We need a small self-driving trolley that inspects rail track. Our measuring crews still walk the line with hand gauges, and they want a four-wheeled machine that carries a camera and a line laser over each rail at walking pace, 5 km/h. It runs on standard gauge, 1,435 mm, which opens to 1,470 in worn curves. Wheel backs must be 1,360 mm apart to pass points and check rails, and it mustn't join the two rails electrically. The crew sets the sensors by hand: tilted, and sideways anywhere from right above the rail head to 150 mm inboard of it. Every picture needs its place along the track, in steps of 0.5 mm or finer.

Two people lift it out of a van, so keep it under 35 kg, 0.8 m along the track and 0.8 m high. It takes up to 5 kg of extra kit: 4 kg on the deck and the rest at the sensors, with never more than 1 kg on one side. It should climb 4% against a 5 m/s wind and run 1.3 hours on a 12 V supply, which our chargers fit. Anyone beside it must be able to stop it with a flat hand, from either side and without kneeling, and on dry rail it should stand within a metre. With a dead battery we push it home. Expect 40 °C summers and the odd shower.

We'll build about three a year in our own test-rig workshop. There's no money for moulds or dies, and one technician puts each trolley together with hand tools. Cost matters moderately: a sensible mid-priced instrument, neither a bargain nor a showpiece.

## Design

**What the track and the crew ask for**

I estimate 30 kg empty, cables included, so I size the drive for 35 kg with the kit on. A 4% slope then takes 35 × 9.81 × 0.04 = 14 N. I allow 5 N for rolling and 10 N for the wind, 29 N in all. Each sensor arm weighs about 14 N with its camera and laser, and may carry 10 N more.

**A short frame of slotted profile**

At three a year, a welded frame would need a jig and straightening to hold the wheel spacing. Sawn 45 mm aluminium profile needs neither, and its slots take every bracket wherever it is wanted. Two 1,330 mm axle beams are joined by two 415 mm side members.

The wheelbase is 460 mm. A base of 700 would run straighter, but with the motor behind one axle and a flange beyond the other it comes to about 853 mm, over the limit. The price is skew: at 1,470 gauge the flanges have 44 mm of play, which allows about 5.5° over this base.

**Sensors hung from a high beam**

Low outriggers on the axle beams would be lighter. They would put the cameras close to the ballast, though, and leave nothing at hand height for a stop button. So two 555 mm posts carry a 1,500 mm head beam, with a 340 mm arm over each rail. The lens fronts hang about 500 mm above the rail. Camera and laser pivots are 186 mm apart, and the laser starts tilted 12° toward the camera.

With an arm fully out, 24 N hangs 612 mm beyond a post. The profile has about 14 cm⁴, so its overhang bends 24 × 612³ / (3 × 69,000 × 144,000) = 0.18 mm. The beam also bends a little between the posts and twists under the overhanging arm, so the sensors are calibrated with their kit on.

Each arm slides ±100 mm on an acetal sheet, guided by two acetal studs 130 mm apart in the beam's slot. At a friction of 0.2 it slides without jamming when pushed up to 130 / (2 × 0.2) = 325 mm from the beam. A star knob clamps it and two screws end its travel. One M6 screw both carries and clamps each camera or laser, and a dowel limits the tilt to ±45° and ±30° from plumb.

**Wheels that don't join the rails**

Metal wheels would need insulated hubs. I turn the wheels from acetal instead, with a polyurethane tyre stretched on a 48 mm seat. The 60 mm tread still lies 16 mm on its rail at 1,470 gauge with the other flange hard over (1,426 + 60 − 1,470). The driven pair's aluminium hub caps are connected through the axle shaft, so the caps are 50 mm across and stay at least 2.5 mm off the rail.

Each wheel runs on two 6202 bearings on a hollow stainless spindle, screwed into the beam's tapped core. The bearings are 0.15 mm tight. Acetal outgrows steel by about 0.0034 mm per kelvin at this diameter, so the grip lasts some 44 K above the workshop's 20 °C. Acetal creeps, so the grip of an aged fit is to be tested warm.

**One motor, two driven wheels**

Driving one wheel is simplest. But the drive axle carries about 190 N, so on a wet rail at a friction of 0.3 one wheel passes only 28 N, with nothing in hand. Two gearmotors would double the brakes and the electronics. Instead, one motor drives the far wheel by belt, and a 6.35 mm shaft through spindles and beam takes the torque across. The 1:20 coned treads then steer the pair as a wheelset.

The gearmotor gives 1.1 N m. Through 30 and 26 teeth at 96%, that is 0.91 N m, or 31 N at the 29 mm tread radius. The 12 A current limit allows about 50 N. If the near wheel has to take all of the 1.45 N m peak, the shaft winds up about 10°, which is soft but harmless at walking pace. Bare between the spindles, the shaft would whirl at about 450 rpm, and it runs at 470. Two greased phenolic liners support it.

The free wheels turn independently on cylindrical 60 mm tyres, so side play doesn't change the rolling diameter. An encoder in one spindle gives 512 pulses a turn: π × 60 / 512 = 0.37 mm.

**Stopping, and pushing home**

A button stands behind each half of the head beam, 420 mm from the middle. Its head tops out 622 mm above the rail and 15.5 mm above the beam, so a flat palm reaches it. The two are in series and cut the motor relay, the bridge's pulses and the current that holds the brake off. The brake gives 0.15 × 14 × 26/30 / 0.029 = 63 N at the treads. A hand lever releases it for pushing.

**Power, boards and cables**

The load is about 47 W, so 1.3 hours takes 61 Wh. A 12 V lead battery is cheap and suits the chargers, and its weight helps the driven tyres grip. At 4 A it gives only about 65% of its rating. One of 7 Ah would stop at 55 Wh, so I take 9 Ah in the same size, about 0.4 kg heavier, which gives some 0.65 × 12 × 9 = 70 Wh. It is strapped down beside the mast.

The drive board has a box between the posts, and computer and network switch a housing behind them. Both are closed by foam gaskets and have a drain hole. Holes are large enough for bare plugs, and split glands or slit grommets close round the cables afterwards, so a lead can be changed without cutting it. Leads to the arms sag enough for the full travel.

**Making three a year**

Housings, hoods and belt guard are sintered in PA12, which needs no mould and allows undercut gasket ledges. The motor bracket, head tray, battery strap and flat plates are laser-cut aluminium, bent where needed. Wheels, spindles, caps and studs are turned, and the sensor holders milled. The deck is 5 mm acrylic, bent hot into an upstand. Its screws bear on aluminium sleeves in 16 mm holes, so the acrylic carries little of the clamping force, and 1 mm is left round each sleeve for heat. Bearings, gearmotor, belt, angle brackets, cameras, lasers and all electronics but the drive board are bought.

**Assembly and service**

The posts' nuts slide in first, since a fitted screw would block the slot for the nuts below it. Then come frame, liners, spindles, drive and wheels, and the axle shaft goes through with its near cap on. Deck, control box, battery, head beam, housings and arms follow, then the cables and the hoods over the cameras' plugs, with the fuse last. The belt guard draws off with the wheel in place, and either lid opens from behind.

**Check against the brief**

The model below doesn't have the inner stop screws' 2 mm shift or the sprung brake lever with its grip and cable, which must both be in before its release, nor the larger wheels, which it needs only if your track calls for them.

- Gauge and wheel backs: met at 1,360 mm and with 16 mm of tread left at 1,470, but the drive beam strikes check rails that stand over 5 mm above the running rails. Does your track have such? They would need larger wheels, a new belt ratio and, if the free tyres reach 82 mm, a finer encoder, as π × 82 / 512 is just over 0.5 mm. Rail insulation: met when dry; wet, dirty wheels are to be tested.
- Length 675 mm and height 690 mm, against 800 each: met.
- Mass: 30 kg against 35: met by estimate, to be weighed.
- 5 kg of kit: met for the frame, at about 10 MPa in the drive beam. The deck load belongs between the side members, as the acrylic wings beyond them rest only on the front beam. If you need that room, the wings need bearers.
- 5 km/h: met on the level in still air at a full 12 V, as 470 rpm on 58 mm treads makes 5.1; below about 11.7 V it falls short. If that won't do, it needs a faster gearmotor. 4% against the wind: not shown, as 31 N against 29 is a thin margin that rests on the wind estimate. The drag at 6.4 m/s, wind and own speed, is to be worked out and tested; above 12 N it takes a stronger gearmotor.
- 1.3 hours: met by calculation on the level with a new battery, at 70 Wh against 61; to be tested. Long climbs need a spare battery.
- Position steps: met at 0.37 mm. The tyre grows about 0.1% in 8 K, so distance is calibrated on site. At 1,470, skew shifts the two cameras up to about 146 mm apart along the track; its correction is still to be worked out.
- Sideways setting: missed by 1.5 mm inboard. With a flange at its rail, 150 mm inboard of the head is at 563, so the inner stop screws must move 2 mm in. The camera's axis reaches from 564.5 to 764.5 mm off centre, and the head's middle is near 753 at 1,435 gauge. At 1,470 the axis still meets the head, but not always its middle.
- Stop by hand: met, with a button on each side, 622 mm above the rail.
- Stopping: about 0.55 m on the level, from 36 J against 63 + 5 N, and 0.7 m down 4%, by calculation; to be tested. A lost radio signal adds 0.3 s, or 0.4 m, which makes 1.1 m downhill; your metre is for the stop by hand, which doesn't wait for the radio. On a wet rail the wheels slide at about 57 N, which adds a little; a greasy one may need more than a metre.
- Pushing home: missed. The hand lever frees the brake; the push that it takes to turn the geared motor is to be tested. But the lever stays off when let go, and 4% pulls with 14 N against 5 N of rolling, so the trolley can run away. The lever must spring back unless someone holds a grip on the head beam, joined to it by a cable. The lever's force and travel, its spring, and the cable's run and anchors have still to be worked out.
- 40 °C: the bearing fits, when new, have about 25 K left for sun on black wheels. The temperatures of the drive board, and of the computer and switch in their closed black housing, are to be tested.
- Showers: the housings, gearmotor, lasers, wheel bearings and battery terminals are to be tested. The cameras' network sockets are open, so each camera has a hood over its plugs, which tilts with it. Two 7 mm slots for the cables stay open toward the arm, and the hood's inner and outer sides end 6 mm above the camera's back, so I count the cameras as missed until the hood has been tried in spray at full tilt.
- Hand tools: met except for the clinch nuts and standoffs, which must go in with a bench press or at the sheet's supplier. The bearings can be drawn in with a bolt and washers.
- Cost: not costed; all parts must be priced before release.

The drive beam clears the rail level by only about 6.5 mm, and sags up to 1.3 mm of that when loaded. Anything standing proud between the rails will be hit. Do crossing panels or magnets stand proud on your lines? They too need the larger wheels.

design.py (build123d, millimetres) builds the pieces and their assembly, and ends with product, the parts list, where each made piece names the folder of its shop programs. Its other words: bodies: what moves as one, the first standing still; joins: how the copies of a body hold; joints: a tree, each at 0 in the pose drawn; holds_by: the pair that keeps a setting, or hand, or load; stops: copies that meet at the end of a range; couples: gears, screws, belts and cables; rolls: how it runs on the floor; cables: drawn only; order: each copy with the way it comes from, and how far; show: about six seconds of the product at work; along: threaded on before the wire is fixed; in_place: wound, tied or threaded where it sits; carries: the load of its use; yearly: how many are made in a year; spec: the ratings, loads, sizes and flows of such a product; drives: what moves each axis; tools: tool points with their payload. Part 1 of 4:

FILE: design.py
"""Rail track inspection trolley: a four-wheeled frame of slotted profile that carries a camera and a line laser over each rail.

X runs along the rails toward the mast, Y across the track, Z up. The wheel flanges stand on Z = 0.
"""
import math

from build123d import *


# ---- Slotted profile 45 x 45, slot 10, as sold
PROFILE = 45
HALF = PROFILE / 2
PROFILE_CORNER = 3
SLOT = 10
LIP = 4.5
SLOT_ROOM = 20  # width under the lips
SLOT_DEPTH = 13.5
SLOT_BEVEL = 3
CELL = 8.5  # hollow in each corner
CELL_WALL = 2
CORE = 10.2  # tapping size of M12

# ---- Stock sheet and clearance holes
PLATE = 4.76
THICK_SHEET = 3.04
SHEET = 1.52
SHEET_BEND = 2
CLEAR = {3: 3.4, 4: 4.5, 5: 5.5, 6: 6.6, 8: 9}
PITCH = {3: 0.5, 4: 0.7, 5: 0.8, 6: 1, 8: 1.25, 12: 1.75}
LEAD_IN = 0.5

# ---- Wheel, for standard gauge: backs 1360 apart, and flange faces 1426 at 10 under the tread. Heights count outward from the wheel's back.
BACK_TO_BACK = 1360
FLANGE_D = 94
FLANGE_T, FLANGE_GAUGE = 33, 10
FLANGE_ANGLE = 20
FLANGE_EDGE = 6
FLANGE_ROOT = 3
TREAD_D = 58  # at the middle of the tread
TREAD_W = 60  # with one flange at its rail, the other tread still lies 16 on a rail at the widest gauge in service, 1470
TREAD_CONE = 1 / 20
FREE_TREAD_D = 60  # the free wheels' tyres are cylindrical, so that the encoder's wheel rolls on one diameter wherever it lies on the rail
TREAD_EDGE = 0.5
WHEEL_W = FLANGE_T + TREAD_W
TYRE_AT, TYRE_SEAT, TYRE_STRETCH = 40, 48, 0.5  # polyurethane, 90 Shore A, stretched on a knurled seat
BEARING_BORE, BEARING_D, BEARING_W = 15, 35, 11  # 6202-2RZ, whose seals don't rub
BEARING_INNER, BEARING_OUTER = 21.4, 22  # where the two rings meet
BEARING_SEAT = 34.85  # 0.15 tight in acetal, which grips up to 65 C; the two rings also hold the wheel between their shoulders
SPACER_L, SPACER_D, SPACER_BORE = 30, 19, 15.2
BEARING_AT = (4, 4 + BEARING_W + SPACER_L)
WHEEL_BORE = 30  # between the bearings
WHEEL_MOUTH = 35.2  # outside the outer bearing
MOUTH_AT = BEARING_AT[1] + BEARING_W + 1
WHEEL_TAP_DEPTH, WHEEL_DRILL_DEPTH = 11, 13  # M3

# ---- Spindle, of cold-drawn bar, tightened to 15 N m
WHEEL_GAP = 15  # from the beam's end to the wheel's back
STUD_D, STUD_L, STUD_CHAMFER, PILOT_L = 12, 24, 1.2, 4
COLLAR_D, COLLAR_L, COLLAR_FLATS, FLATS_L = 25, 14, 22, 10
SHOULDER_D = 20
JOURNAL_D = 14.99  # g6
NUT_THREAD, NUT_PITCH, NUT_FLATS, NUT_H = 14, 1, 21, 7
NUT_AT = BEARING_AT[1] + BEARING_W
RELIEF_D, RELIEF_W = 12.4, 2
RELIEF_AT = NUT_AT - RELIEF_W - 0.5
SPINDLE_TIP, TIP_CHAMFER = NUT_AT + NUT_H + 1, 0.8
SPINDLE_BORE, SPINDLE_MOUTH = 7, 8.4
ENCODER_D, ENCODER_L, ENCODER_SEAT = 8, 4, 8.1
CORE_PILOT_D, CORE_PILOT_L, CORE_TAP_L = 12.1, 5, 28
CABLE_HOLE_D, CABLE_HOLE_Y = 8, 50  # where the encoder lead leaves the free beam
LEAD_BUSH_D, LEAD_BUSH_BORE, LEAD_BUSH_L = 7.9, 6, 6

# ---- Hub cap and axle shaft. The cap's heights count from the wheel's outer face.
CAP_D, CAP_T = 50, 5  # keeps the tyre on, and stays 2.5 off the rail, so that the axle shaft can't bridge a track circuit
CAP_SPIGOT_D, CAP_SPIGOT_L = 35.1, 4
CAP_BOSS_D, CAP_BOSS_L = 18, WHEEL_W - SPINDLE_TIP - 1
CAP_CIRCLE, CAP_SCREWS, CAP_FIRST = 41.5, 3, 90
PLUG_THREAD, PLUG_L, PLUG_TAP_L, PLUG_DRILL_D, PLUG_DRILL_L = 8, 10, 12, 6.8, 14  # the bright centre screw
MAGNET_D, MAGNET_T, MAGNET_SEAT = 8, 2, 8.1  # magnetised across its diameter
SHAFT_D, SHAFT_CHAMFER = 6.35, 1  # round bright bar
SHAFT_FLATS, SHAFT_FLATS_L, SOCKET_PLAY = 5.35, 22, 0.05  # two flats at each end
DRILL_POINT = 118
SHAFT_PLAY = 3  # endwise, for sawing, heat and cold: the shaft is fixed in the near cap and floats in the far one
SHAFT_SCREW, SHAFT_SCREW_L, SHAFT_SCREW_AT = 4, 6, -13
SHAFT_L = BACK_TO_BACK + 2 * (WHEEL_W + CAP_T - PLUG_L) - SHAFT_PLAY
LINER_D, LINER_BORE, LINER_PLAY = 10, 6.6, 0.5  # two greased plain bearings carry the shaft from spindle to spindle, so that it can't whirl
LINER_MOUTH, LINER_SCREW_Y = 8.2, 300
LINER_L = BACK_TO_BACK / 2 - WHEEL_GAP - STUD_L - LINER_PLAY

# ---- Frame
WHEELBASE = 460
AXLE_Z = FLANGE_D / 2
FRAME_TOP = AXLE_Z + HALF
BEAM_L = BACK_TO_BACK - 2 * WHEEL_GAP
MEMBER_L = WHEELBASE - PROFILE
MEMBER_Y = 112.5
MAST_X = WHEELBASE / 2 - 56
POST_L = 555
HEAD_L = 1500
HEAD_X, HEAD_Z = MAST_X - PROFILE, FRAME_TOP + POST_L - HALF
HEAD_TOP = HEAD_Z + HALF
BRACKET_L, BRACKET_T, BRACKET_RIB = 41, 5, 3
GUSSET_W, GUSSET_ROOT, GUSSET_CORNER = 42, 10, 5
GUSSET_BACK, GUSSET_UP = 85, (55, 115)  # its screws, from where post and member cross

# ---- Arms
ARM_L, ARM_GAP = 340, 1.5  # its end stays clear of the head beam
ARM_Y = 625
ARM_TRAVEL = 100  # each way
ARM_SCREWS = (45, 85)  # from the middle of the head beam
KNOB_AT = 45  # inboard of the arm
ARM_PLATE_T, ARM_PLATE_EDGE, ARM_PLATE_END, ARM_PLATE_CORNER = 6.35, 12, 15, 5
GUIDE_D, GUIDE_T, GUIDE_NECK, GUIDE_PLAY, GUIDE_THREAD = 16, 5.5, 9.7, 0.3, 6
GUIDE_SPAN = 130  # at a friction of 0.2 the arm slides when pushed up to 325 from the beam
GLIDER_T, GLIDER_HOLE, PLATE_OVER_BEAM = 1.5, 10, 20
ARM_Z = HEAD_Z + GLIDER_T
KNOB_D, KNOB_H, KNOB_HUB, KNOB_HUB_H, KNOB_INSERT, KNOB_ANCHOR, KNOB_STUD = 32, 21, 12, 10, 7, 12, 20  # DIN 6336, M6
STRAP_X, STRAP_W, STRAP_T, STRAP_ROOM = 0, 20, 1.5, 6

# ---- Camera and laser. Their holders' sizes count from the pivot: X across, Y up, Z out from the arm.
SENSOR_OUT = 17
CAMERA_PIVOT_X, CAMERA_SWING = -106, 45
CAMERA_W, CAMERA_L, CAMERA_DROP = 29, 42, 40
CAMERA_HOLES = ((0, 12), (-10, 30), (10, 30))  # M3: across, and behind the lens face
CAMERA_TAP = 4
C_MOUNT, C_MOUNT_L = 25.4, 4  # 1 inch, 32 threads
LENS_D, LENS_L = 28.5, 45
RJ45_W, RJ45_T, RJ45_IN, RJ45_BOOT, RJ45_AT = 12, 8, 10, 34, 6  # 8P8C plug of IEC 60603-7
IO_PLUG_D, IO_PLUG_L, IO_THREAD, IO_IN, IO_AT = 10, 26, 8, 5, -8  # M8 x 1 circular plug
CAMERA_BRACKET_T, CAMERA_BRACKET_UP, CAMERA_BRACKET_DOWN = 12.7, 30, 46
CAMERA_BRACKET_W, CAMERA_BRACKET_CORNER = 2 * SENSOR_OUT, 3
HOOD_ROOM, HOOD_GAP, HOOD_PLAY = CAMERA_BRACKET_T + CAMERA_W + 1.5, 1, 0.5  # along the arm, from the arm's face, and outside the bracket
HOOD_TOP, HOOD_END, HOOD_SKIRT = 62, 8, -4  # heights from the pivot; the skirt reaches past the camera's back
HOOD_SLOT, HOOD_SLOT_TOP = 7, 58  # for the cables
HOOD_HOLES = ((22, 7), (22, 27))  # M3: up from the pivot, and out from the arm
LASER_PIVOT_X, LASER_TILT = 80, 12
LASER_SWING = 30  # each way from plumb, as far as the head beam lets it
LASER_D, LASER_L, LASER_BORE = 15.95, 52, 16
HOLDER_W, HOLDER_H, HOLDER_TAB = 22, 31, 6
HOLDER_STEP, HOLDER_DOWN = 20, 38
HOLDER_SCREW, HOLDER_SCREW_L = 4, 6
LOCK_SCREW, LOCK_SCREW_L, LOCK_SCREW_AT = 4, 10, 15  # beside each holder, it keeps the pivot's nut in place while the pivot is slack
PIN_D, PIN_L, PIN_IN, PIN_HOLE, PIN_DEPTH = 5, 14, 6, 4.98, 6.5
CAMERA_PIN_AT = (HALF + PIN_D / 2) / math.cos(math.radians(CAMERA_SWING))
LASER_PIN_AT = (HALF + PIN_D / 2) / math.cos(math.radians(LASER_SWING))

# ---- Drive: gearmotor and HTD 5M belt behind the mast
BELT_PITCH, BELT_TEETH, BELT_W = 5, 60, 9
BELT_BACK, BELT_LAND = 1.17, 0.57  # outside and inside the pitch line
BELT_TOOTH = ((0.58, 1.94), (1.07, 1.61), (1.44, 0.97), (1.8, 0))  # half a tooth: along the belt, below the land
WHEEL_TEETH, MOTOR_TEETH = 26, 30
WHEEL_PITCH_R, MOTOR_PITCH_R = (teeth * BELT_PITCH / (2 * math.pi) for teeth in (WHEEL_TEETH, MOTOR_TEETH))
BELT_FREE = BELT_PITCH * (BELT_TEETH - (WHEEL_TEETH + MOTOR_TEETH) / 2)
BELT_CENTRES = (BELT_FREE + math.sqrt(BELT_FREE ** 2 - 8 * (MOTOR_PITCH_R - WHEEL_PITCH_R) ** 2)) / 4
BELT_RISE = 25  # degrees from the axle up to the motor
GROOVE_W, GROOVE_DEPTH = 3.175, 2.16
GROOVE_EDGE = 0.5  # tip radius of an HTD 5M pulley, which clears the roots of the belt's teeth
PULLEY_FACE, PULLEY_BORE = 11, 27
PULLEY_FLANGE_D, PULLEY_FLANGE_T = 63, 3
PULLEY_SEAT_D, PULLEY_SEAT, PULLEY_GAP = 63.1, 3.2, 3  # the flange is sunk in the wheel's back, which alone meets a check rail
PULLEY_CIRCLE, PULLEY_SCREWS, PULLEY_FIRST, PULLEY_SINK = 53, 4, 45, 6.8
WHEEL_PULLEY_D = 2 * (WHEEL_PITCH_R - BELT_LAND)
BELT_AT = -PULLEY_GAP - PULLEY_FACE / 2
PINION_HUB_D, PINION_HUB_L, PINION_FLANGE_D, PINION_FLANGE_T = 22, 7, 52, 1.5
PINION_AT = BELT_AT - PULLEY_FACE / 2 - PINION_FLANGE_T - PINION_HUB_L
MOTOR_D, GEARBOX_L, MOTOR_L = 42, 41.5, 85
MOTOR_BOSS_D, MOTOR_BOSS_L = 25, 2.5
MOTOR_CIRCLE, MOTOR_SCREWS, MOTOR_FIRST, MOTOR_TAP = 32, 4, 45, 8
MOTOR_SHAFT_D, MOTOR_SHAFT_L, MOTOR_FLAT, MOTOR_FLAT_L = 8, 22, 3, 16
BRAKE_D, BRAKE_L, TACHO_D, TACHO_L, OUTLET_D, OUTLET_L = 37, 26, 30, 12, 10, 8
LEVER_RING, LEVER_T, LEVER_W, LEVER_L, LEVER_SWING = 43, 6, 9, 50, 40  # the brake's hand release
MOTOR_PLATE_AT = -24  # the bracket's outer face, from the wheel's back
MOTOR_DX, MOTOR_DZ = BELT_CENTRES * math.cos(math.radians(BELT_RISE)), BELT_CENTRES * math.sin(math.radians(BELT_RISE))
MOTOR_BRACKET_BEND, MOTOR_BRACKET_L, MOTOR_BRACKET_REACH = 4, 85, 84
MOTOR_BRACKET_LOW, MOTOR_BRACKET_HIGH, MOTOR_BRACKET_CORNER = 19, 75, 6
MOTOR_BRACKET_SCREWS, TENSION = (32, 70), 4
GUARD_WALL, GUARD_R, GUARD_TOP, GUARD_GAP = 5, 33.5, 2.4, 1
GUARD_ENDS = (-8, 29)  # of the upper and the lower leg, from the axle; with the bracket at its lowest, the guard is no lower than the beam
GUARD_WHEEL_CUT, GUARD_BEAM_CUT = FLANGE_D / 2 + TENSION + GUARD_GAP, 36  # the guard moves with the bracket
GUARD_EAR_R, GUARD_EAR_D, GUARD_EARS, GUARD_EAR_L = 35, 9, (65, -65), 12

# ---- Deck
DECK_T, DECK_W, DECK_BEND = 5, 680, 10
DECK_L, UPSTAND_H = 490, 255
DECK_X = MAST_X - HALF  # the upstand's back
DECK_TOP = FRAME_TOP + DECK_T
DECK_HOLE, DECK_CORNER = 16, 3  # the holes leave room for heat
SLEEVE_D, DECK_WASHER_D = 14, 25  # a sleeve as long as the deck is thick takes each screw's force past the acrylic
DECK_SCREW_X = -120
UPSTAND_SCREWS = (60, 220)
STRIP_L, STRIP_W, STRIP_Y, STRIP_CORNER = 250, 115, 237.5, 2
STRIP_X = DECK_X - DECK_L + 2

# ---- Battery, 12 V 9 Ah
BATTERY_W, BATTERY_L, BATTERY_H = 65, 151, 94
BATTERY_X = 99
BATTERY_TAB_X, BATTERY_TAB_Y = 22, 62
BATTERY_TAB_T, BATTERY_TAB_W, BATTERY_TAB_H = 0.8, 6.3, 7  # for push-on receptacles
PAD_T, PAD_GAP, PAD_L = 10, 6.8, 130  # squeezed 32%, and takes up 1 mm in the battery's height
HOLD_W, HOLD_FOOT, HOLD_PLAY = 25, 12, 0.5  # the strap that holds it down; legs and tabs spring to a battery at its largest
HOLD_TAB_W, HOLD_TAB_L = 30, 22
RECEPTACLE_L = 14  # above the tab
FUSE_D, FUSE_L, FUSE_NECK, FUSE_RISE = 14, 38, 8, 38
FUSE_WAY = Vector(math.cos(math.radians(FUSE_RISE)), 0, math.sin(math.radians(FUSE_RISE)))

# ---- Control box between the posts: X across the track, Y up, Z away from the upstand
BOX_W, BOX_H, BOX_D, BOX_WALL, BOX_CORNER = 168, 140, 48, 2, 4
BOX_Z = 246
PILLAR = 12
PILLARS = [(x * (BOX_W - PILLAR) / 2, y * (BOX_H - PILLAR) / 2) for x in (-1, 1) for y in (-1, 1)]
BOX_FOOT_D, BOX_FOOT_HOLE = 9, 10  # four feet pass through the upstand and take the screws' force
SEAL_W, SEAL_T, SEAL_GAP = 4, 3, 2  # gaskets of closed-cell EPDM foam, squeezed by a third
SEAL_LIP, SEAL_PLAY, RIM_H = 1.5, 0.25, 4  # the lip round a gasket stops the lid
INSERT_D, INSERT_L = 4, 6
PILOT = {2.9: 2.3, 4.2: 3.3}  # for tapping screws in PA12
ISOLATOR_AT, ISOLATOR_HOLE, ISOLATOR_WINDOW = (28, 9), 20, 28
ISOLATOR_BODY, ISOLATOR_DEEP, ISOLATOR_TABS = 14, 22, 5
GLAND_THREAD, GLAND_FLATS, GLAND_L, GLAND_IN, GLAND_NUT_H = 20, 24, 22, 8, 3  # split, so that the leads' plugs pass the bare hole
GLAND_HOLE, GLAND_WINDOW, GLAND_HEIGHT = 20.3, 32, 29
BATTERY_GLAND_AT = (56, -32)
MOTOR_GLAND_X, HEAD_GLAND_X = -45, -50
BATTERY_BORES = [(0, -2.5, 2.4), (0, 2.5, 2.4)]  # one for each cable: its place and diameter
MOTOR_BORES = [(-2.5, 2.5, 2.4), (2.5, 2.5, 2.4), (-2.5, -2.5, 3), (2.5, -2.5, 3)]
HEAD_BORES = [(0, -3.6, 4), (-3.1, 1.8, 4), (3.1, 1.8, 4)]
CHARGE_X, CHARGE_THREAD, CHARGE_HOLE, CHARGE_FLATS, CHARGE_L, CHARGE_IN = 35, 16, 16.2, 19, 15, 14  # charging socket under the box
LEADS_AT, LEADS_HOLE, LEADS_WINDOW = (54, 42), 25, 34
BOARD_W, BOARD_H, BOARD_T, BOARD_CORNER = 90, 104, 1.6, 2
BOARD_X, BOARD_Z, BOARD_BOSS, BOARD_HOLE = -31, 8, 7, 3.2
BOARD_HOLES = [(x * (BOARD_W / 2 - 5), y * (BOARD_H / 2 - 5)) for x in (-1, 1) for y in (-1, 1)]
POWER_PITCH, POWER_PLUG_H, SIGNAL_PITCH, SIGNAL_PLUG_H = 5, 20, 2.5, 9.8  # XT30 and JST XH
POWER_PIN_HOLE = 1.8
ENCODER_PLUG_AT, ENCODER_PLUG_H = (-35, 5), 6.3  # J5, JST SH: its plug, 5 x 2.8, passes the spindle's bore and the lead bush
POWER_PLUGS = {"J1": (33, -36), "J2": (-12, -44)}  # battery, motor
SIGNAL_PLUGS = {"J3": (-33, -6, 6), "J4": (36, 14, 4), "J6": (-24, 46, 2),  # brake, stop buttons, head
                "J7": (-8, 46, 3), "J8": (18, 46, 6), "J9": (26, 33, 6)}  # data, near sensors, far sensors

# ---- Head housing behind the posts: X across the track, Y up, Z away from the posts
HOUSING_L, HOUSING_H, HOUSING_D, ROOF = 380, 100, 33.5, 18
HOUSING_Z = HEAD_Z
HOUSING_SCREWS = [(x * MEMBER_Y, y) for x in (-1, 1) for y in (-30, 10)]
COVER_L, COVER_H, COVER_PILLAR, COVER_MIDDLE, DRAIN_D = 376, 88, 8, 62, 2
COVER_SCREWS = [(s * x, y * (COVER_H - COVER_PILLAR) / 2) for x in ((COVER_L - COVER_PILLAR) / 2, COVER_MIDDLE) for s in (-1, 1) for y in (-1, 1)]
CLINCH_D, CLINCH_H, CLINCH_SHANK = 6.3, 1.5, 0.9
GROMMET_HOLE, GROMMET_Y, GROMMET_XS = 22, 24, (165, 0, -36)  # the holes pass RJ45 and USB plugs; the grommets are slit and go on after
SHARED_GROMMET = 4.2  # from its middle to each of a grommet's two cables
DATA_BORES, FEED_BORES = ([(-SHARED_GROMMET, 0, a), (SHARED_GROMMET, 0, b)] for a, b in ((4, 5), (2.8, 4)))
STANDOFF_D, STANDOFF_L, MODULE_SCREW, MODULE_HOLE = 4.2, 12, 2.5, 2.75
JACK_H, USB_JACK_H = 13.5, 16
USB_W, USB_T, USB_IN, USB_GRIP, USB_SPRING = 12, 4.5, 9, 35, 0.06  # USB type A plug, gripped by its socket's springs
COMPUTER_AT, COMPUTER_SIZE, COMPUTER_HOLES = (-121.5, -3), (85, 56), [(x, y) for x in (-39, 19) for y in (-24.5, 24.5)]
COMPUTER_EDGE, COMPUTER_JACK, COMPUTER_USB = 43.5, 18, (-1, -19)  # 130 from the switch, for a patch lead of 150 with its plugs
SWITCH_AT, SWITCH_SIZE, SWITCH_HOLES = (80, 0), (56, 60), [(-24, -26), (24, -26), (0, 26)]
SWITCH_JACKS = (6, 22)  # on each of two sides
CONVERTER_AT, CONVERTER_SIZE, CONVERTER_HOLES = (8, -18), (44, 36), [(-18, -14), (18, -14), (-18, 14)]

# ---- A stop button stands behind each half of the head beam, 0.8 m above the sleepers and 300 from the rail, clear for a blow of the palm
STOP_Y, STOP_OUT, STOP_RISE = 420, 21, 11  # its seat: from the beam's face, and above the beam's axis
STOP_HOLE, STOP_PANEL, STOP_DEEP, STOP_TAB = 16.2, 2, 34, 6.65
POD_ROOM, POD_H = 28, 42
POD_EAR, POD_EAR_T, POD_EAR_H = 29, 4, 18
POD_TAIL, POD_CLIP = 60, 54  # under the button's seat

# ---- Small things on the head beam, and cable clips
RECEIVER_Y, RECEIVER_W, RECEIVER_H, RECEIVER_EAR, RECEIVER_EAR_T = 320, 58, 28, 37, 3
DOME_D, DOME_H = 28, 38
ANTENNA_Y, ANTENNA_D, ANTENNA_L, ANTENNA_FOOT_D, ANTENNA_FOOT_L = -665, 8, 48, 14, 7
CLIP_W, CLIP_T, CLIP_HOLE, CLIP_REACH, CLIP_END = 10, 1.2, 4.4, 8, 5  # the reach runs from the screw to the cable's side
CLIP_WASHER_D, CLIP_WASHER_T = 15, 1.2  # bridges the slot under the clip
HEAD_CLIP_Y, POST_CLIP_Z, STOP_CLIP_Z, BEAM_CLIP_YS, MEMBER_CLIP_XS = 400, 460, 430, (180, 360), (-150, 20)

# ---- Cables
WIRE_LEVEL, LEADS_LEVELS = 36, (45, 40, 35, 44, 38)  # wires cross the control box this far from its floor
LEADS_SEAT, BUNDLE_D = 5.5, 15  # from the middle of the box's grommet to each of its five cables, and across them all
LEADS_BORES = [(LEADS_SEAT * math.cos(k * math.tau / 5), -LEADS_SEAT * math.sin(k * math.tau / 5), d) for k, d in enumerate((4, 4, 3, 4, 3), 1)]
TIE_W, TIE_T, TIE_HEAD, TIE_LEVEL = 2.5, 1, (3.6, 5, 4.7), 13  # holds that bundle to a lug in the box
LUG_W, LUG_H, LUG_BAR, LUG_SLOT = 6, 10, 3, (2, 4)
INNER_BEND, NETWORK_BEND, HANGING_BEND = 12.5, 15.5, 150

# ---- Standard fasteners
CAP_HEAD = {3: (5.5, 2.5), 6: (10, 5), 8: (13, 6)}  # ISO 4762: head, key
BUTTON_HEAD = {2.5: (4.7, 1.5), 3: (5.7, 2), 4: (7.6, 2.5), 5: (9.5, 3), 6: (10.5, 4), 8: (14, 5)}  # ISO 7380: head, key
TAPPING_HEAD = {2.9: (5.5, 2.4), 4.2: (8, 3.5)}
WASHER_T = 1.6
WAVE_T = 0.5  # drawn down flat; it keeps a slackened pivot from swinging
HAMMER_L, HAMMER_W, HAMMER_T, HAMMER_NECK = 19.5, 9.8, 6, 2.5
SLOT_NUT_L, PIVOT_NUT_L = 22, 28

UP = (Align.CENTER, Align.CENTER, Align.MIN)
DOWN = (Align.CENTER, Align.CENTER, Align.MAX)


# ======== Profiles

def profile_section():
    floor, under = HALF - SLOT_DEPTH, HALF - LIP
    side = [(HALF, SLOT / 2), (under, SLOT / 2), (under, SLOT_ROOM / 2), (floor + SLOT_BEVEL, SLOT_ROOM / 2), (floor, SLOT_ROOM / 2 - SLOT_BEVEL)]
    with BuildSketch() as section:
        RectangleRounded(PROFILE, PROFILE, PROFILE_CORNER)
        with PolarLocations(0, 4):
            Polygon(*side, *[(x, -y) for x, y in side[::-1]], align=None, mode=Mode.SUBTRACT)
        with GridLocations(PROFILE - 2 * CELL_WALL - CELL, PROFILE - 2 * CELL_WALL - CELL, 2, 2):
            RectangleRounded(CELL, CELL, 1, mode=Mode.SUBTRACT)
        Circle(CORE / 2, mode=Mode.SUBTRACT)
    return section.sketch


def profile(length):
    with BuildPart() as bar:
        extrude(profile_section(), amount=length / 2, both=True)
    return bar.part


def axle_beam():
    with BuildPart() as beam:
        add(profile(BEAM_L))
        with Locations(Plane.XY.offset(BEAM_L / 2), Plane.YX.offset(BEAM_L / 2)):
            CounterBoreHole(STUD_D / 2, CORE_PILOT_D / 2, CORE_PILOT_L, CORE_TAP_L)  # M12 for the spindle
    return beam.part


def make_drive_beam():
    with BuildPart() as beam:
        add(axle_beam())
        with Locations(*[Plane.YZ.shift_origin((0, 0, s * LINER_SCREW_Y)) for s in (-1, 1)]):
            Cylinder(SHAFT_SCREW / 2, HALF, align=UP, mode=Mode.SUBTRACT)  # for the set screws that fix the liners
    return beam.part


def make_free_beam():
    with BuildPart() as beam:
        add(axle_beam())
        with Locations(Plane.YZ.shift_origin((0, 0, CABLE_HOLE_Y))):
            Cylinder(CABLE_HOLE_D / 2, HALF, align=UP, mode=Mode.SUBTRACT)  # way out of the core for the encoder lead
    return beam.part


def make_side_member():
    return profile(MEMBER_L)


def make_mast_post():
    return profile(POST_L)


def make_head_beam():
    return profile(HEAD_L)


def make_sensor_arm():
    return profile(ARM_L)


# ======== Plates

GUSSET_HOLES = [(-GUSSET_BACK, 0), (0, 0), *[(0, up) for up in GUSSET_UP]]
ARM_PLATE_HOLES = [(-x, 0) for x in ARM_SCREWS]


def make_mast_gusset():
    edge, back, top = GUSSET_W / 2, -GUSSET_BACK - GUSSET_W / 2, GUSSET_UP[1] + 15
    with BuildPart() as gusset:
        with BuildSketch() as outline:
            Polygon((back, -edge), (edge, -edge), (edge, top), (-edge, top), (-edge, edge), (back, edge), align=None)
            fillet(outline.vertices().sort_by_distance((-edge, edge, 0))[1:], GUSSET_CORNER)
            fillet(outline.vertices().sort_by_distance((-edge, edge, 0))[0], GUSSET_ROOT)
        extrude(amount=PLATE)
        with Locations(*GUSSET_HOLES):
            Hole(CLEAR[8] / 2)
    return gusset.part


def make_arm_plate():
    inboard, tip, beam = -GUIDE_SPAN - ARM_PLATE_EDGE, -ARM_SCREWS[1] - ARM_PLATE_END, PLATE_OVER_BEAM
    with BuildPart() as plate:
        with BuildSketch() as outline:
            Polygon((beam, inboard), (beam, ARM_PLATE_EDGE), (tip, ARM_PLATE_EDGE), (tip, -ARM_PLATE_EDGE), (-beam, -KNOB_AT - ARM_PLATE_END),
                    (-beam, inboard), align=None)
            fillet(outline.vertices(), ARM_PLATE_CORNER)
        extrude(amount=ARM_PLATE_T)
        with Locations(*ARM_PLATE_HOLES):
            Hole(CLEAR[8] / 2)
        with Locations((0, 0), (0, -KNOB_AT), (0, -GUIDE_SPAN)):
            Hole(CLEAR[6] / 2)
    return plate.part


def make_arm_glider():
    """Lies between arm plate and head beam, caught on the guide studs. Y runs inboard."""
    with BuildPart() as glider:
        with BuildSketch():
            with Locations((0, GUIDE_SPAN / 2)):
                RectangleRounded(2 * PLATE_OVER_BEAM, GUIDE_SPAN + 2 * (ARM_PLATE_EDGE - 1), ARM_PLATE_CORNER)
            with Locations((0, 0), (0, KNOB_AT), (0, GUIDE_SPAN)):
                Circle(GLIDER_HOLE / 2, mode=Mode.SUBTRACT)
        extrude(amount=GLIDER_T)
    return glider.part


def make_guide_stud():
    """Screwed tight under the arm plate; its head runs under the lips of the head beam."""
    neck = GLIDER_T + LIP + GUIDE_PLAY
    with BuildPart() as stud:
        Cylinder(GUIDE_NECK / 2, neck, align=DOWN)
        with Locations((0, 0, -neck)):
            Cylinder(GUIDE_D / 2, GUIDE_T, align=DOWN)
        chamfer(stud.edges().filter_by(GeomType.CIRCLE).group_by(Axis.Z)[0], LEAD_IN)
        Hole(GUIDE_THREAD / 2)
    return stud.part


# ======== Wheels

def tread_radius(height, d=TREAD_D, cone=TREAD_CONE):
    return d / 2 + (FLANGE_T + TREAD_W / 2 - height) * cone


def wheel_section():
    """Half section: radius along X, the axle along Y."""
    rim, tip, slope = FLANGE_D / 2, TYRE_SEAT / 2, math.tan(math.radians(FLANGE_ANGLE))
    root_at = FLANGE_T + FLANGE_GAUGE * slope
    root = tread_radius(root_at)
    rim_end = root_at - (rim - root) * slope
    seat, inner = BEARING_SEAT / 2, BEARING_AT[0] + BEARING_W
    with BuildSketch() as section:
        Polygon((seat + LEAD_IN, 0), (rim, 0), (rim, rim_end), (root, root_at), (tread_radius(TYRE_AT), TYRE_AT), (tip, TYRE_AT), (tip, WHEEL_W),
                (WHEEL_MOUTH / 2 + LEAD_IN, WHEEL_W), (WHEEL_MOUTH / 2, WHEEL_W - LEAD_IN), (WHEEL_MOUTH / 2, MOUTH_AT + 1), (seat, MOUTH_AT),
                (seat, BEARING_AT[1]), (WHEEL_BORE / 2, BEARING_AT[1]), (WHEEL_BORE / 2, inner), (seat, inner), (seat, LEAD_IN), align=None)
        fillet(section.vertices().group_by(Axis.X)[-1], FLANGE_EDGE)
        fillet(section.vertices().sort_by_distance((root, root_at, 0))[0], FLANGE_ROOT)
        chamfer(section.vertices().sort_by_distance((tip, WHEEL_W, 0))[0], LEAD_IN)
    return section.sketch


def make_wheel():
    with BuildPart() as wheel:
        revolve(Plane.XZ * wheel_section(), Axis.Z)
        with Locations((0, 0, WHEEL_W)), PolarLocations(CAP_CIRCLE / 2, CAP_SCREWS, CAP_FIRST):
            CounterBoreHole((3 - PITCH[3]) / 2, 3 / 2, WHEEL_TAP_DEPTH, WHEEL_DRILL_DEPTH)
    return wheel.part


def make_drive_wheel():
    seat, bore = PULLEY_SEAT_D / 2, BEARING_SEAT / 2
    with BuildPart() as wheel:
        add(make_wheel())
        with BuildSketch(Plane.XZ):  # the pulley's seat
            Polygon((0, 0), (seat + LEAD_IN, 0), (seat, LEAD_IN), (seat, PULLEY_SEAT), (bore + LEAD_IN, PULLEY_SEAT), (bore, PULLEY_SEAT + LEAD_IN),
                    (0, PULLEY_SEAT + LEAD_IN), align=None)
        revolve(axis=Axis.Z, mode=Mode.SUBTRACT)
        with Locations(Plane.YX.offset(-PULLEY_SEAT)), PolarLocations(PULLEY_CIRCLE / 2, PULLEY_SCREWS, PULLEY_FIRST):
            CounterBoreHole((3 - PITCH[3]) / 2, 3 / 2, WHEEL_TAP_DEPTH, WHEEL_DRILL_DEPTH)
    return wheel.part


def tyre_ring(d, cone):
    bore = (TYRE_SEAT - TYRE_STRETCH) / 2
    root, edge, end = (tread_radius(height, d, cone) for height in (TYRE_AT, WHEEL_W - TREAD_EDGE, WHEEL_W))
    with BuildPart() as tyre:
        with BuildSketch(Plane.XZ):
            Polygon((bore + LEAD_IN, TYRE_AT), (root, TYRE_AT), (edge, WHEEL_W - TREAD_EDGE), (end - TREAD_EDGE, WHEEL_W), (bore, WHEEL_W),
                    (bore, TYRE_AT + LEAD_IN), align=None)
        revolve(axis=Axis.Z)
    return tyre.part


def make_tyre():
    return tyre_ring(TREAD_D, TREAD_CONE)


def make_free_tyre():
    return tyre_ring(FREE_TREAD_D, 0)


def make_spindle():
    foot, collar = -WHEEL_GAP - STUD_L, -WHEEL_GAP + COLLAR_L
    with BuildPart() as spindle:
        with BuildSketch(Plane.XZ):
            Polygon((SPINDLE_BORE / 2, foot), (STUD_D / 2 - STUD_CHAMFER, foot), (STUD_D / 2, foot + STUD_CHAMFER), (STUD_D / 2, -WHEEL_GAP),
                    (COLLAR_D / 2, -WHEEL_GAP), (COLLAR_D / 2, collar - LEAD_IN), (COLLAR_D / 2 - LEAD_IN, collar), (SHOULDER_D / 2, collar),
                    (SHOULDER_D / 2, BEARING_AT[0]), (JOURNAL_D / 2, BEARING_AT[0]), (JOURNAL_D / 2, RELIEF_AT - LEAD_IN), (JOURNAL_D / 2 - LEAD_IN, RELIEF_AT),
                    (RELIEF_D / 2, RELIEF_AT), (RELIEF_D / 2, RELIEF_AT + RELIEF_W), (NUT_THREAD / 2, RELIEF_AT + RELIEF_W),
                    (NUT_THREAD / 2, SPINDLE_TIP - TIP_CHAMFER), (NUT_THREAD / 2 - TIP_CHAMFER, SPINDLE_TIP), (SPINDLE_BORE / 2, SPINDLE_TIP), align=None)
        revolve(axis=Axis.Z)
        with Locations((0, 0, SPINDLE_TIP)):
            Hole(ENCODER_SEAT / 2, ENCODER_L)
        with Locations(Plane.YX.offset(-foot)):
            CounterSinkHole(SPINDLE_BORE / 2, SPINDLE_MOUTH / 2, STUD_L, 90)  # leads the axle shaft in
        with Locations((0, 0, collar)), GridLocations(0, COLLAR_FLATS + 4, 1, 2):
            Box(COLLAR_D, 4, FLATS_L, align=DOWN, mode=Mode.SUBTRACT)  # spanner flats
    return spindle.part


def make_bearing_spacer():
    return ring(SPACER_D, SPACER_BORE, SPACER_L)


def socket_section():
    with BuildSketch() as section:
        Circle((SHAFT_D + SOCKET_PLAY) / 2)
        Rectangle(2 * SHAFT_D, SHAFT_FLATS + SOCKET_PLAY, mode=Mode.INTERSECT)
    return section.sketch


def make_hub_cap():
    with BuildPart() as cap:
        Cylinder(CAP_D / 2, CAP_T, align=UP)
        Cylinder(CAP_SPIGOT_D / 2, CAP_SPIGOT_L, align=DOWN)
        Cylinder(CAP_BOSS_D / 2, CAP_BOSS_L, align=DOWN)
        rims = cap.edges().filter_by(GeomType.CIRCLE).group_by(Axis.Z)
        chamfer([rims[0][0], rims[1].sort_by(SortBy.RADIUS)[-1], rims[-1][0]], LEAD_IN)
        extrude(socket_section(), amount=CAP_BOSS_L, both=True, mode=Mode.SUBTRACT)  # takes the axle shaft
        with Locations((0, 0, CAP_T)):
            CounterBoreHole(PLUG_DRILL_D / 2, PLUG_THREAD / 2, PLUG_TAP_L, PLUG_DRILL_L)
            with PolarLocations(CAP_CIRCLE / 2, CAP_SCREWS, CAP_FIRST):
                Hole(CLEAR[3] / 2, CAP_T)
        with Locations((0, 0, -CAP_BOSS_L)):
            Cylinder(MAGNET_SEAT / 2, MAGNET_T, align=UP, mode=Mode.SUBTRACT)  # holds the magnet; its cone leads the shaft in
            with Locations((0, 0, MAGNET_T)):
                Cone(MAGNET_SEAT / 2, 0, MAGNET_SEAT / 2 / math.tan(math.radians(DRILL_POINT / 2)), align=UP, mode=Mode.SUBTRACT)
        with Locations(Plane.ZX.shift_origin((0, 0, SHAFT_SCREW_AT))):
            Cylinder(SHAFT_SCREW / 2, CAP_BOSS_D / 2, align=UP, mode=Mode.SUBTRACT)  # for a set screw on the shaft's flat
    return cap.part


def make_axle_shaft():
    with BuildPart() as shaft:
        Cylinder(SHAFT_D / 2, SHAFT_L)
        chamfer(shaft.edges().filter_by(GeomType.CIRCLE), SHAFT_CHAMFER)
        with Locations(*[(0, 0, s * (SHAFT_L - SHAFT_FLATS_L) / 2) for s in (-1, 1)]), GridLocations(0, SHAFT_FLATS + SHAFT_D, 1, 2):
            Box(SHAFT_D, SHAFT_D, SHAFT_FLATS_L, mode=Mode.SUBTRACT)
    return shaft.part


def make_shaft_liner():
    with BuildPart() as liner:
        Cylinder(LINER_D / 2, LINER_L)
        with Locations(Plane.XY.offset(LINER_L / 2), Plane.YX.offset(LINER_L / 2)):
            CounterSinkHole(LINER_BORE / 2, LINER_MOUTH / 2, LINER_L, 90)
    return liner.part


# ======== Drive

def toothed_section(teeth):
    """An HTD 5M pulley's outline."""
    radius = teeth * BELT_PITCH / (2 * math.pi) - BELT_LAND
    with BuildSketch() as section:
        Circle(radius)
        with PolarLocations(radius - GROOVE_DEPTH + GROOVE_W / 2, teeth):
            Circle(GROOVE_W / 2, mode=Mode.SUBTRACT)
        fillet(section.vertices(), GROOVE_EDGE)
    return section.sketch


def make_wheel_pulley():
    with BuildPart() as pulley:
        with Locations((0, 0, PULLEY_SEAT)):
            Cylinder(PULLEY_FLANGE_D / 2, PULLEY_FLANGE_T, align=DOWN)
            chamfer(pulley.edges().sort_by(Axis.Z)[-1], LEAD_IN)
            Cylinder(WHEEL_PULLEY_D / 2, PULLEY_SEAT + PULLEY_GAP, align=DOWN)
        extrude(Plane.XY.offset(-PULLEY_GAP) * toothed_section(WHEEL_TEETH), amount=-PULLEY_FACE)
        Hole(PULLEY_BORE / 2)
        with Locations(Plane.YX.offset(PULLEY_FLANGE_T - PULLEY_SEAT)), PolarLocations(PULLEY_CIRCLE / 2, PULLEY_SCREWS, PULLEY_FIRST):
            CounterSinkHole(CLEAR[3] / 2, PULLEY_SINK / 2, PULLEY_FLANGE_T, 90)
    return pulley.part


def guard_ears():
    """Where the guard's screws stand, from the motor's axis, with X toward the motor from the axle."""
    return [(GUARD_EAR_R * math.cos(math.radians(a)), GUARD_EAR_R * math.sin(math.radians(a))) for a in GUARD_EARS]


def make_motor_bracket():
    """X along the rails from the beam's side, Y down from the axle, Z outward from the motor's face."""
    low, high, bend = MOTOR_BRACKET_LOW, -MOTOR_BRACKET_HIGH, MOTOR_BRACKET_BEND + THICK_SHEET
    end = THICK_SHEET - MOTOR_BRACKET_L
    with BuildPart() as bracket:
        with BuildSketch() as face:
            Polygon((bend, low), (bend, high), (MOTOR_BRACKET_REACH, high), (MOTOR_BRACKET_REACH, low), align=None)
            fillet(face.vertices().group_by(Axis.X)[-1], 4 * MOTOR_BRACKET_CORNER)
            with Locations(Location((MOTOR_DX - HALF, -MOTOR_DZ, 0), -BELT_RISE)):
                Circle(MOTOR_BOSS_D / 2 + 0.1, mode=Mode.SUBTRACT)
                with PolarLocations(MOTOR_CIRCLE / 2, MOTOR_SCREWS, MOTOR_FIRST):
                    Circle(CLEAR[4] / 2, mode=Mode.SUBTRACT)
                with Locations(*guard_ears()):
                    Circle(CLEAR[3] / 2, mode=Mode.SUBTRACT)
        extrude(amount=THICK_SHEET)
        with BuildSketch(Plane.XZ.offset(-low)):
            with Locations((bend, -MOTOR_BRACKET_BEND)):
                Circle(bend)
                Circle(MOTOR_BRACKET_BEND, mode=Mode.SUBTRACT)
                Rectangle(bend, bend, align=(Align.MAX, Align.MIN), mode=Mode.INTERSECT)
        extrude(amount=low - high)
        with BuildSketch(Plane.YZ) as foot:
            Polygon((low, -MOTOR_BRACKET_BEND), (high, -MOTOR_BRACKET_BEND), (high, -20), (-low, end), (low, end), align=None)
            fillet(foot.vertices().sort_by(Axis.Y)[:3], MOTOR_BRACKET_CORNER)
            with Locations(*[(0, THICK_SHEET - at) for at in MOTOR_BRACKET_SCREWS]):
                SlotCenterToCenter(2 * TENSION, CLEAR[8], mode=Mode.SUBTRACT)  # raising the bracket tightens the belt
        extrude(amount=THICK_SHEET)
    return bracket.part


def belt_outline(wheel_r, motor_r):
    """The shape that a band takes round two circles at the pulleys' places."""
    lean = math.asin((wheel_r - motor_r) / BELT_CENTRES)
    a = (wheel_r * math.sin(lean), wheel_r * math.cos(lean))
    b = (BELT_CENTRES + motor_r * math.sin(lean), motor_r * math.cos(lean))
    with BuildSketch() as outline:
        with BuildLine():
            Line(a, b)
            ThreePointArc(b, (BELT_CENTRES + motor_r, 0), (b[0], -b[1]))
            Line((b[0], -b[1]), (a[0], -a[1]))
            ThreePointArc((a[0], -a[1]), (-wheel_r, 0), a)
        make_face()
    return outline.sketch


def make_belt_guard():
    """X from the axle to the motor, Z outward from the wheel's back. It is open toward the axle, and draws off with the wheel in place."""
    foot, inside = Plane.XY.offset(MOTOR_PLATE_AT), GUARD_R - GUARD_WALL
    with BuildPart() as guard:
        with BuildSketch(foot):
            Polygon((GUARD_ENDS[0], -GUARD_R), (BELT_CENTRES, -GUARD_R), (BELT_CENTRES, GUARD_R), (GUARD_ENDS[1], GUARD_R), (GUARD_ENDS[1], inside),
                    (GUARD_ENDS[0], -inside), align=None)
            with Locations((BELT_CENTRES, 0)):
                Circle(GUARD_R)
        extrude(amount=GUARD_TOP - MOTOR_PLATE_AT)
        with Locations((BELT_CENTRES, 0, MOTOR_PLATE_AT)), Locations(*guard_ears()):
            Cylinder(GUARD_EAR_D / 2, GUARD_EAR_L, align=UP)
            Cylinder(PILOT[2.9] / 2, GUARD_EAR_L, align=UP, mode=Mode.SUBTRACT)
        with BuildSketch(foot):
            SlotCenterToCenter(2 * BELT_CENTRES, 2 * inside)
        extrude(amount=-MOTOR_PLATE_AT, mode=Mode.SUBTRACT)
        with Locations((0, 0, -PULLEY_GAP)):
            Cylinder(GUARD_WHEEL_CUT, 10, align=UP, mode=Mode.SUBTRACT)
        with Locations((0, 0, GUARD_GAP - WHEEL_GAP)):
            Cylinder(GUARD_BEAM_CUT, WHEEL_GAP, align=DOWN, mode=Mode.SUBTRACT)
    return guard.part


# ======== Deck and battery

DECK_SCREWS = [(x, side * y) for x, y in ((-WHEELBASE / 2, STRIP_Y), (BATTERY_X, MEMBER_Y), (DECK_SCREW_X, MEMBER_Y)) for side in (-1, 1)]


def make_deck():
    """The origin lies under the upstand's back."""
    with BuildPart() as deck:
        with BuildSketch(Plane.XZ) as side:
            Polygon((-DECK_L, 0), (0, 0), (0, UPSTAND_H), (-DECK_T, UPSTAND_H), (-DECK_T, DECK_T), (-DECK_L, DECK_T), align=None)
            fillet(side.vertices().sort_by_distance((0, 0, 0))[0], DECK_BEND + DECK_T)
            fillet(side.vertices().sort_by_distance((-DECK_T, DECK_T, 0))[0], DECK_BEND)
        extrude(amount=DECK_W / 2, both=True)
        fillet([*deck.edges().filter_by(Axis.Z).group_by(Axis.X)[0], *deck.edges().filter_by(Axis.X).group_by(Axis.Z)[-1]], DECK_CORNER)
        with Locations(*[(x - DECK_X, y) for x, y in DECK_SCREWS]):
            Cylinder(DECK_HOLE / 2, DECK_T, align=UP, mode=Mode.SUBTRACT)
        with BuildSketch(Plane.YZ):
            with Locations(*[(side * MEMBER_Y, z) for side in (-1, 1) for z in UPSTAND_SCREWS]):
                Circle(DECK_HOLE / 2)
            with Locations((0, BOX_Z - FRAME_TOP)):
                with Locations(*PILLARS):
                    Circle(BOX_FOOT_HOLE / 2)
                for at, window in ((ISOLATOR_AT, ISOLATOR_WINDOW), (BATTERY_GLAND_AT, GLAND_WINDOW), (LEADS_AT, LEADS_WINDOW)):
                    with Locations(at):
                        Circle(window / 2)
        extrude(amount=-DECK_T, mode=Mode.SUBTRACT)
    return deck.part


def make_deck_sleeve():
    return ring(SLEEVE_D, CLEAR[6], DECK_T)


def make_deck_strip():
    """Spreads the screw's load over the overhanging deck."""
    with BuildPart() as strip:
        with BuildSketch():
            with Locations((STRIP_X + WHEELBASE / 2 + STRIP_L / 2, 0)):
                RectangleRounded(STRIP_L, STRIP_W, STRIP_CORNER)
            Circle(CLEAR[6] / 2, mode=Mode.SUBTRACT)
        extrude(amount=SHEET)
    return strip.part


def bent_section(outside, thickness, radius):
    """The section of a sheet with square bends, from the corners of one of its faces; the metal lies to their left."""
    points = [Vector(p) for p in outside]
    lefts = [(b - a).normalized().rotate(Axis.Z, 90) for a, b in zip(points, points[1:])]
    inside = [p + (a + b) * thickness for p, a, b in zip(points, [Vector(), *lefts], [*lefts, Vector()])]
    with BuildSketch() as section:
        Polygon(*points, *inside[::-1], align=None)
        for p, q, a, b in zip(points[1:], inside[1:], lefts, lefts[1:]):
            outer, inner = (p, q) if a.cross(b).Z > 0 else (q, p)
            fillet(section.vertices().sort_by_distance(outer)[0], radius + thickness)
            fillet(section.vertices().sort_by_distance(inner)[0], radius)
    return section.sketch


def make_battery_strap():
    """The origin lies on the deck under the battery's middle; two tabs keep the battery from sliding sideways."""
    top, end, side = BATTERY_H + PAD_GAP, BATTERY_L / 2 + HOLD_PLAY, BATTERY_W / 2 + HOLD_PLAY
    foot = MEMBER_Y + HOLD_FOOT
    with BuildPart() as strap:
        extrude(Plane.YZ * bent_section([(-foot, 0), (-end, 0), (-end, top), (end, top), (end, 0), (foot, 0)], SHEET, SHEET_BEND), amount=HOLD_W / 2, both=True)
        extrude(Plane.XZ * bent_section([(-side, top - HOLD_TAB_L), (-side, top), (side, top), (side, top - HOLD_TAB_L)], SHEET, SHEET_BEND),
                amount=HOLD_TAB_W / 2, both=True)
        fillet([e for group in (0, -1) for e in strap.edges().filter_by(Axis.Z).group_by(Axis.Y)[group]], 4)
        with GridLocations(0, 2 * MEMBER_Y, 1, 2):
            Cylinder(CLEAR[6] / 2, SHEET, align=UP, mode=Mode.SUBTRACT)
    return strap.part


def make_battery_pad():
    with BuildPart() as pad:
        with BuildSketch():
            RectangleRounded(HOLD_W - 1, PAD_L, 2)
        extrude(amount=-PAD_T)
    return pad.part


# ======== Control box

MOTOR_ENTRY, HEAD_ENTRY, CHARGE_ENTRY = (Plane((x, side * BOX_H / 2, GLAND_HEIGHT), x_dir=(1, 0, 0), z_dir=(0, side, 0)).location
                                         for x, side in ((MOTOR_GLAND_X, -1), (HEAD_GLAND_X, 1), (CHARGE_X, -1)))
BOX_PLAN, COVER_PLAN = (BOX_W, BOX_H, PILLARS, PILLAR), (COVER_L, COVER_H, COVER_SCREWS, COVER_PILLAR)


def within(plan, from_wall, from_pillar):
    """The room that stays so far from a housing's outside and from its pillars."""
    length, width, pillars, pillar = plan
    with BuildSketch() as room:
        Rectangle(length - 2 * from_wall, width - 2 * from_wall)
        with Locations(*pillars):
            Rectangle(pillar + 2 * from_pillar, pillar + 2 * from_pillar, mode=Mode.SUBTRACT)
        fillet(room.vertices(), 2)
    return room.sketch


def tub(plan, depth):
    """A printed housing, open at the top. Its rim is rebated for a gasket that runs inside the screws."""
    ledge = SEAL_W + 2 * SEAL_PLAY
    with BuildPart() as housing:
        with BuildSketch():
            RectangleRounded(*plan[:2], BOX_CORNER)
        extrude(amount=depth)
        extrude(Plane.XY.offset(BOX_WALL) * within(plan, BOX_WALL, 0), amount=depth - BOX_WALL - RIM_H, mode=Mode.SUBTRACT)
        extrude(Plane.XY.offset(depth) * within(plan, SEAL_LIP + ledge, ledge), amount=-RIM_H, mode=Mode.SUBTRACT)
        extrude(Plane.XY.offset(depth) * within(plan, SEAL_LIP, 0), amount=-SEAL_GAP, mode=Mode.SUBTRACT)
    return housing.part


def gasket(plan):
    with BuildPart() as seal:
        extrude(within(plan, SEAL_LIP + SEAL_PLAY, SEAL_PLAY), amount=SEAL_T)
        extrude(within(plan, SEAL_LIP + SEAL_PLAY + SEAL_W, SEAL_PLAY + SEAL_W), amount=SEAL_T, mode=Mode.SUBTRACT)
    return seal.part


def make_box_gasket():
    return gasket(BOX_PLAN)


def make_control_box():
    with BuildPart() as box:
        add(tub(BOX_PLAN, BOX_D))
        with Locations((BOARD_X, 0, 0)), Locations(*BOARD_HOLES):
            Cylinder(BOARD_BOSS / 2, BOARD_Z, align=UP)
            with Locations((0, 0, BOARD_Z)):
                Hole(PILOT[2.9] / 2, BOARD_Z - 1.5)
        with Locations(*PILLARS):
            Cylinder(BOX_FOOT_D / 2, DECK_T, align=DOWN)
            with Locations((0, 0, -DECK_T)):
                Cylinder(PILOT[4.2] / 2, 18, align=UP, mode=Mode.SUBTRACT)
            with Locations((0, 0, BOX_D)):
                Hole(INSERT_D / 2, INSERT_L + 2)
        for at, hole in ((ISOLATOR_AT, ISOLATOR_HOLE), (BATTERY_GLAND_AT, GLAND_HOLE), (LEADS_AT, LEADS_HOLE)):
            with Locations(at):
                Cylinder(hole / 2, BOX_WALL, align=UP, mode=Mode.SUBTRACT)
        with Locations(MOTOR_ENTRY, HEAD_ENTRY):
            Hole(GLAND_HOLE / 2, BOX_WALL)
        with Locations(CHARGE_ENTRY):
            Hole(CHARGE_HOLE / 2, BOX_WALL)
        with Locations(Plane.XZ.offset(BOX_H / 2).shift_origin((0, -BOX_H / 2, BOX_WALL + DRAIN_D))):
            Hole(DRAIN_D / 2, BOX_WALL)
        with Locations((LEADS_AT[0] + BUNDLE_D / 2, LEADS_AT[1], TIE_LEVEL)):  # lug for the cable tie
            Box(BOX_W / 2 - LEADS_AT[0] - BUNDLE_D / 2, LUG_W, LUG_H, align=(Align.MIN, Align.CENTER, Align.CENTER))
            with Locations((LUG_BAR + LUG_SLOT[0] / 2, 0)):
                Box(LUG_SLOT[0], LUG_W, LUG_SLOT[1], mode=Mode.SUBTRACT)
    return box.part


def make_box_lid():
    with BuildPart() as lid:
        with BuildSketch():
            RectangleRounded(BOX_W, BOX_H, BOX_CORNER)
            with Locations(*PILLARS):
                Circle(CLEAR[3] / 2, mode=Mode.SUBTRACT)
        extrude(amount=THICK_SHEET)
    return lid.part

def make_drive_board():
    with BuildPart() as board:
        with BuildSketch():
            RectangleRounded(BOARD_W, BOARD_H, BOARD_CORNER)
            with Locations(*BOARD_HOLES):
                Circle(BOARD_HOLE / 2, mode=Mode.SUBTRACT)
            with Locations(*POWER_PLUGS.values()), GridLocations(POWER_PITCH, 0, 2, 1):
                Circle(POWER_PIN_HOLE / 2, mode=Mode.SUBTRACT)
        extrude(amount=BOARD_T)
    return board.part


# ======== Head housing

STANDOFFS = [(at[0] + x, at[1] + y) for at, holes in ((COMPUTER_AT, COMPUTER_HOLES), (SWITCH_AT, SWITCH_HOLES), (CONVERTER_AT, CONVERTER_HOLES))
             for x, y in holes]


def make_head_tray():
    """Carries the boards; its top edge is bent over as a roof for the cover's seam."""
    edge = HOUSING_H / 2
    with BuildPart() as tray:
        extrude(Plane.YZ * bent_section([(-edge, 0), (edge, 0), (edge, ROOF)], SHEET, SHEET_BEND), amount=HOUSING_L / 2, both=True)
        for places, hole in ((HOUSING_SCREWS, CLEAR[5]), (COVER_SCREWS + STANDOFFS, STANDOFF_D), ([(x, GROMMET_Y) for x in GROMMET_XS], GROMMET_HOLE)):
            with Locations(*places):
                Cylinder(hole / 2, SHEET, align=UP, mode=Mode.SUBTRACT)
    return tray.part


def make_head_cover():
    """The origin lies on its outside; +Y is its underside."""
    with BuildPart() as cover:
        add(tub(COVER_PLAN, HOUSING_D - SHEET))
        with Locations(*COVER_SCREWS):
            Hole(CLEAR[3] / 2)
        with Locations(Plane.ZX.offset(COVER_H / 2).shift_origin((0, COVER_H / 2, HOUSING_D / 2))):
            Hole(DRAIN_D / 2, BOX_WALL)
    return cover.part


def make_head_gasket():
    return gasket(COVER_PLAN)


def make_stop_pod():
    """A hood, open below, for a stop button. The origin is the button's seat; the head beam's face lies toward -X."""
    wide, back = POD_ROOM + 2 * BOX_WALL, Plane.YZ.offset(-STOP_OUT)
    with BuildPart() as pod:
        with BuildSketch(back), Locations((0, -POD_H / 2)):
            Rectangle(wide, POD_H)
        extrude(amount=STOP_OUT + wide / 2)
        fillet(pod.edges().filter_by(Axis.Z).group_by(Axis.X)[-1], BOX_CORNER)
        with BuildSketch(back), Locations((0, -POD_TAIL / 2)):
            Rectangle(wide, POD_TAIL)
        extrude(amount=STOP_OUT - POD_ROOM / 2)
        with BuildSketch(back), Locations((0, -STOP_RISE)):
            SlotCenterToCenter(2 * POD_EAR, POD_EAR_H)
            with GridLocations(2 * POD_EAR, 0, 2, 1):
                Circle(CLEAR[5] / 2, mode=Mode.SUBTRACT)
        extrude(amount=POD_EAR_T)
        with BuildSketch(Plane.XY.offset(-STOP_PANEL)):
            RectangleRounded(POD_ROOM, POD_ROOM, BOX_CORNER - BOX_WALL)
        extrude(amount=-POD_TAIL, mode=Mode.SUBTRACT)
        Hole(STOP_HOLE / 2, STOP_PANEL)
        with Locations(back.shift_origin((-STOP_OUT, -clip_eye(4)[0], -POD_CLIP))):
            Cylinder(PILOT[4.2] / 2, STOP_OUT - POD_ROOM / 2, align=UP, mode=Mode.SUBTRACT)  # for the cable's clip
    return pod.part


# ======== Sensor holders

def make_camera_bracket():
    with BuildPart() as bracket:
        with Locations((0, (CAMERA_BRACKET_UP - CAMERA_BRACKET_DOWN) / 2)):
            Box(CAMERA_BRACKET_T, CAMERA_BRACKET_UP + CAMERA_BRACKET_DOWN, CAMERA_BRACKET_W, align=UP)
        fillet(bracket.edges().filter_by(Axis.X), CAMERA_BRACKET_CORNER)
        Hole(CLEAR[6] / 2)
        with Locations((0, -CAMERA_PIN_AT)):
            Cylinder(PIN_HOLE / 2, PIN_DEPTH, align=UP, mode=Mode.SUBTRACT)
        with Locations(Plane.YZ), Locations(*HOOD_HOLES):
            Hole(3 / 2)  # M3 for the hood
        with Locations(Plane.YZ), Locations(*[(back - CAMERA_DROP, SENSOR_OUT + across) for across, back in CAMERA_HOLES]):
            Hole(CLEAR[3] / 2)
    return bracket.part


def plug_hood(way):
    """Keeps rain off a camera's plugs. It shares the bracket's frame; the camera lies toward X times way."""
    middle, inside = way * (HOOD_ROOM - CAMERA_BRACKET_T) / 2, HOOD_GAP + BOX_WALL
    deep, corner = CAMERA_BRACKET_W + HOOD_PLAY + BOX_WALL - HOOD_GAP, (Align.CENTER, Align.MIN, Align.MIN)
    with BuildPart() as hood:
        with Locations((middle, HOOD_END, HOOD_GAP)):
            Box(HOOD_ROOM + 2 * BOX_WALL, HOOD_TOP + BOX_WALL - HOOD_END, deep, align=corner)
        fillet(hood.edges().filter_by(Axis.Z).group_by(Axis.Y)[-1], BOX_WALL)
        with Locations((middle, HOOD_END, inside)):
            Box(HOOD_ROOM, HOOD_TOP - HOOD_END, deep - 2 * BOX_WALL, align=corner, mode=Mode.SUBTRACT)
        with Locations((middle + way * (HOOD_ROOM + BOX_WALL) / 2, HOOD_SKIRT, HOOD_GAP)):
            Box(BOX_WALL, HOOD_END - HOOD_SKIRT, deep, align=corner)
        with Locations((0, HOOD_END, 0)):  # room for the bracket
            Box(CAMERA_BRACKET_T + HOOD_SLOT, CAMERA_BRACKET_UP + 1 - HOOD_END, inside, align=corner, mode=Mode.SUBTRACT)
        with Locations(*[(way * ((CAMERA_BRACKET_T + CAMERA_W) / 2 + at), HOOD_END, 0) for at in (RJ45_AT, IO_AT)]):
            Box(HOOD_SLOT, HOOD_SLOT_TOP - HOOD_END, inside, align=corner, mode=Mode.SUBTRACT)
        with Locations(Plane.YZ.offset(-way * (CAMERA_BRACKET_T + BOX_WALL) / 2)), Locations(*HOOD_HOLES):
            Cylinder(CLEAR[3] / 2, 2 * BOX_WALL, mode=Mode.SUBTRACT)
    return hood.part


def make_near_hood():
    return plug_hood(1)


def make_far_hood():
    return plug_hood(-1)


def make_laser_holder():
    middle = -(HOLDER_STEP + HOLDER_DOWN) / 2
    with BuildPart() as holder:
        with BuildSketch():
            Circle(HOLDER_W / 2)
            Rectangle(HOLDER_W, HOLDER_DOWN, align=(Align.CENTER, Align.MAX))
        extrude(amount=HOLDER_TAB)
        with Locations((0, middle)):
            Box(HOLDER_W, HOLDER_DOWN - HOLDER_STEP, HOLDER_H, align=UP)
        Hole(CLEAR[6] / 2)
        with Locations(Plane.ZX.offset(-HOLDER_STEP)), Locations((SENSOR_OUT, 0)):
            CounterSinkHole(LASER_BORE / 2, LASER_BORE / 2 + LEAD_IN, HOLDER_DOWN - HOLDER_STEP, 90)
        with Locations((0, middle, HOLDER_H)):
            Hole(HOLDER_SCREW / 2, HOLDER_H - SENSOR_OUT)
        with Locations((0, -LASER_PIN_AT)):
            Cylinder(PIN_HOLE / 2, PIN_DEPTH, align=UP, mode=Mode.SUBTRACT)
    return holder.part
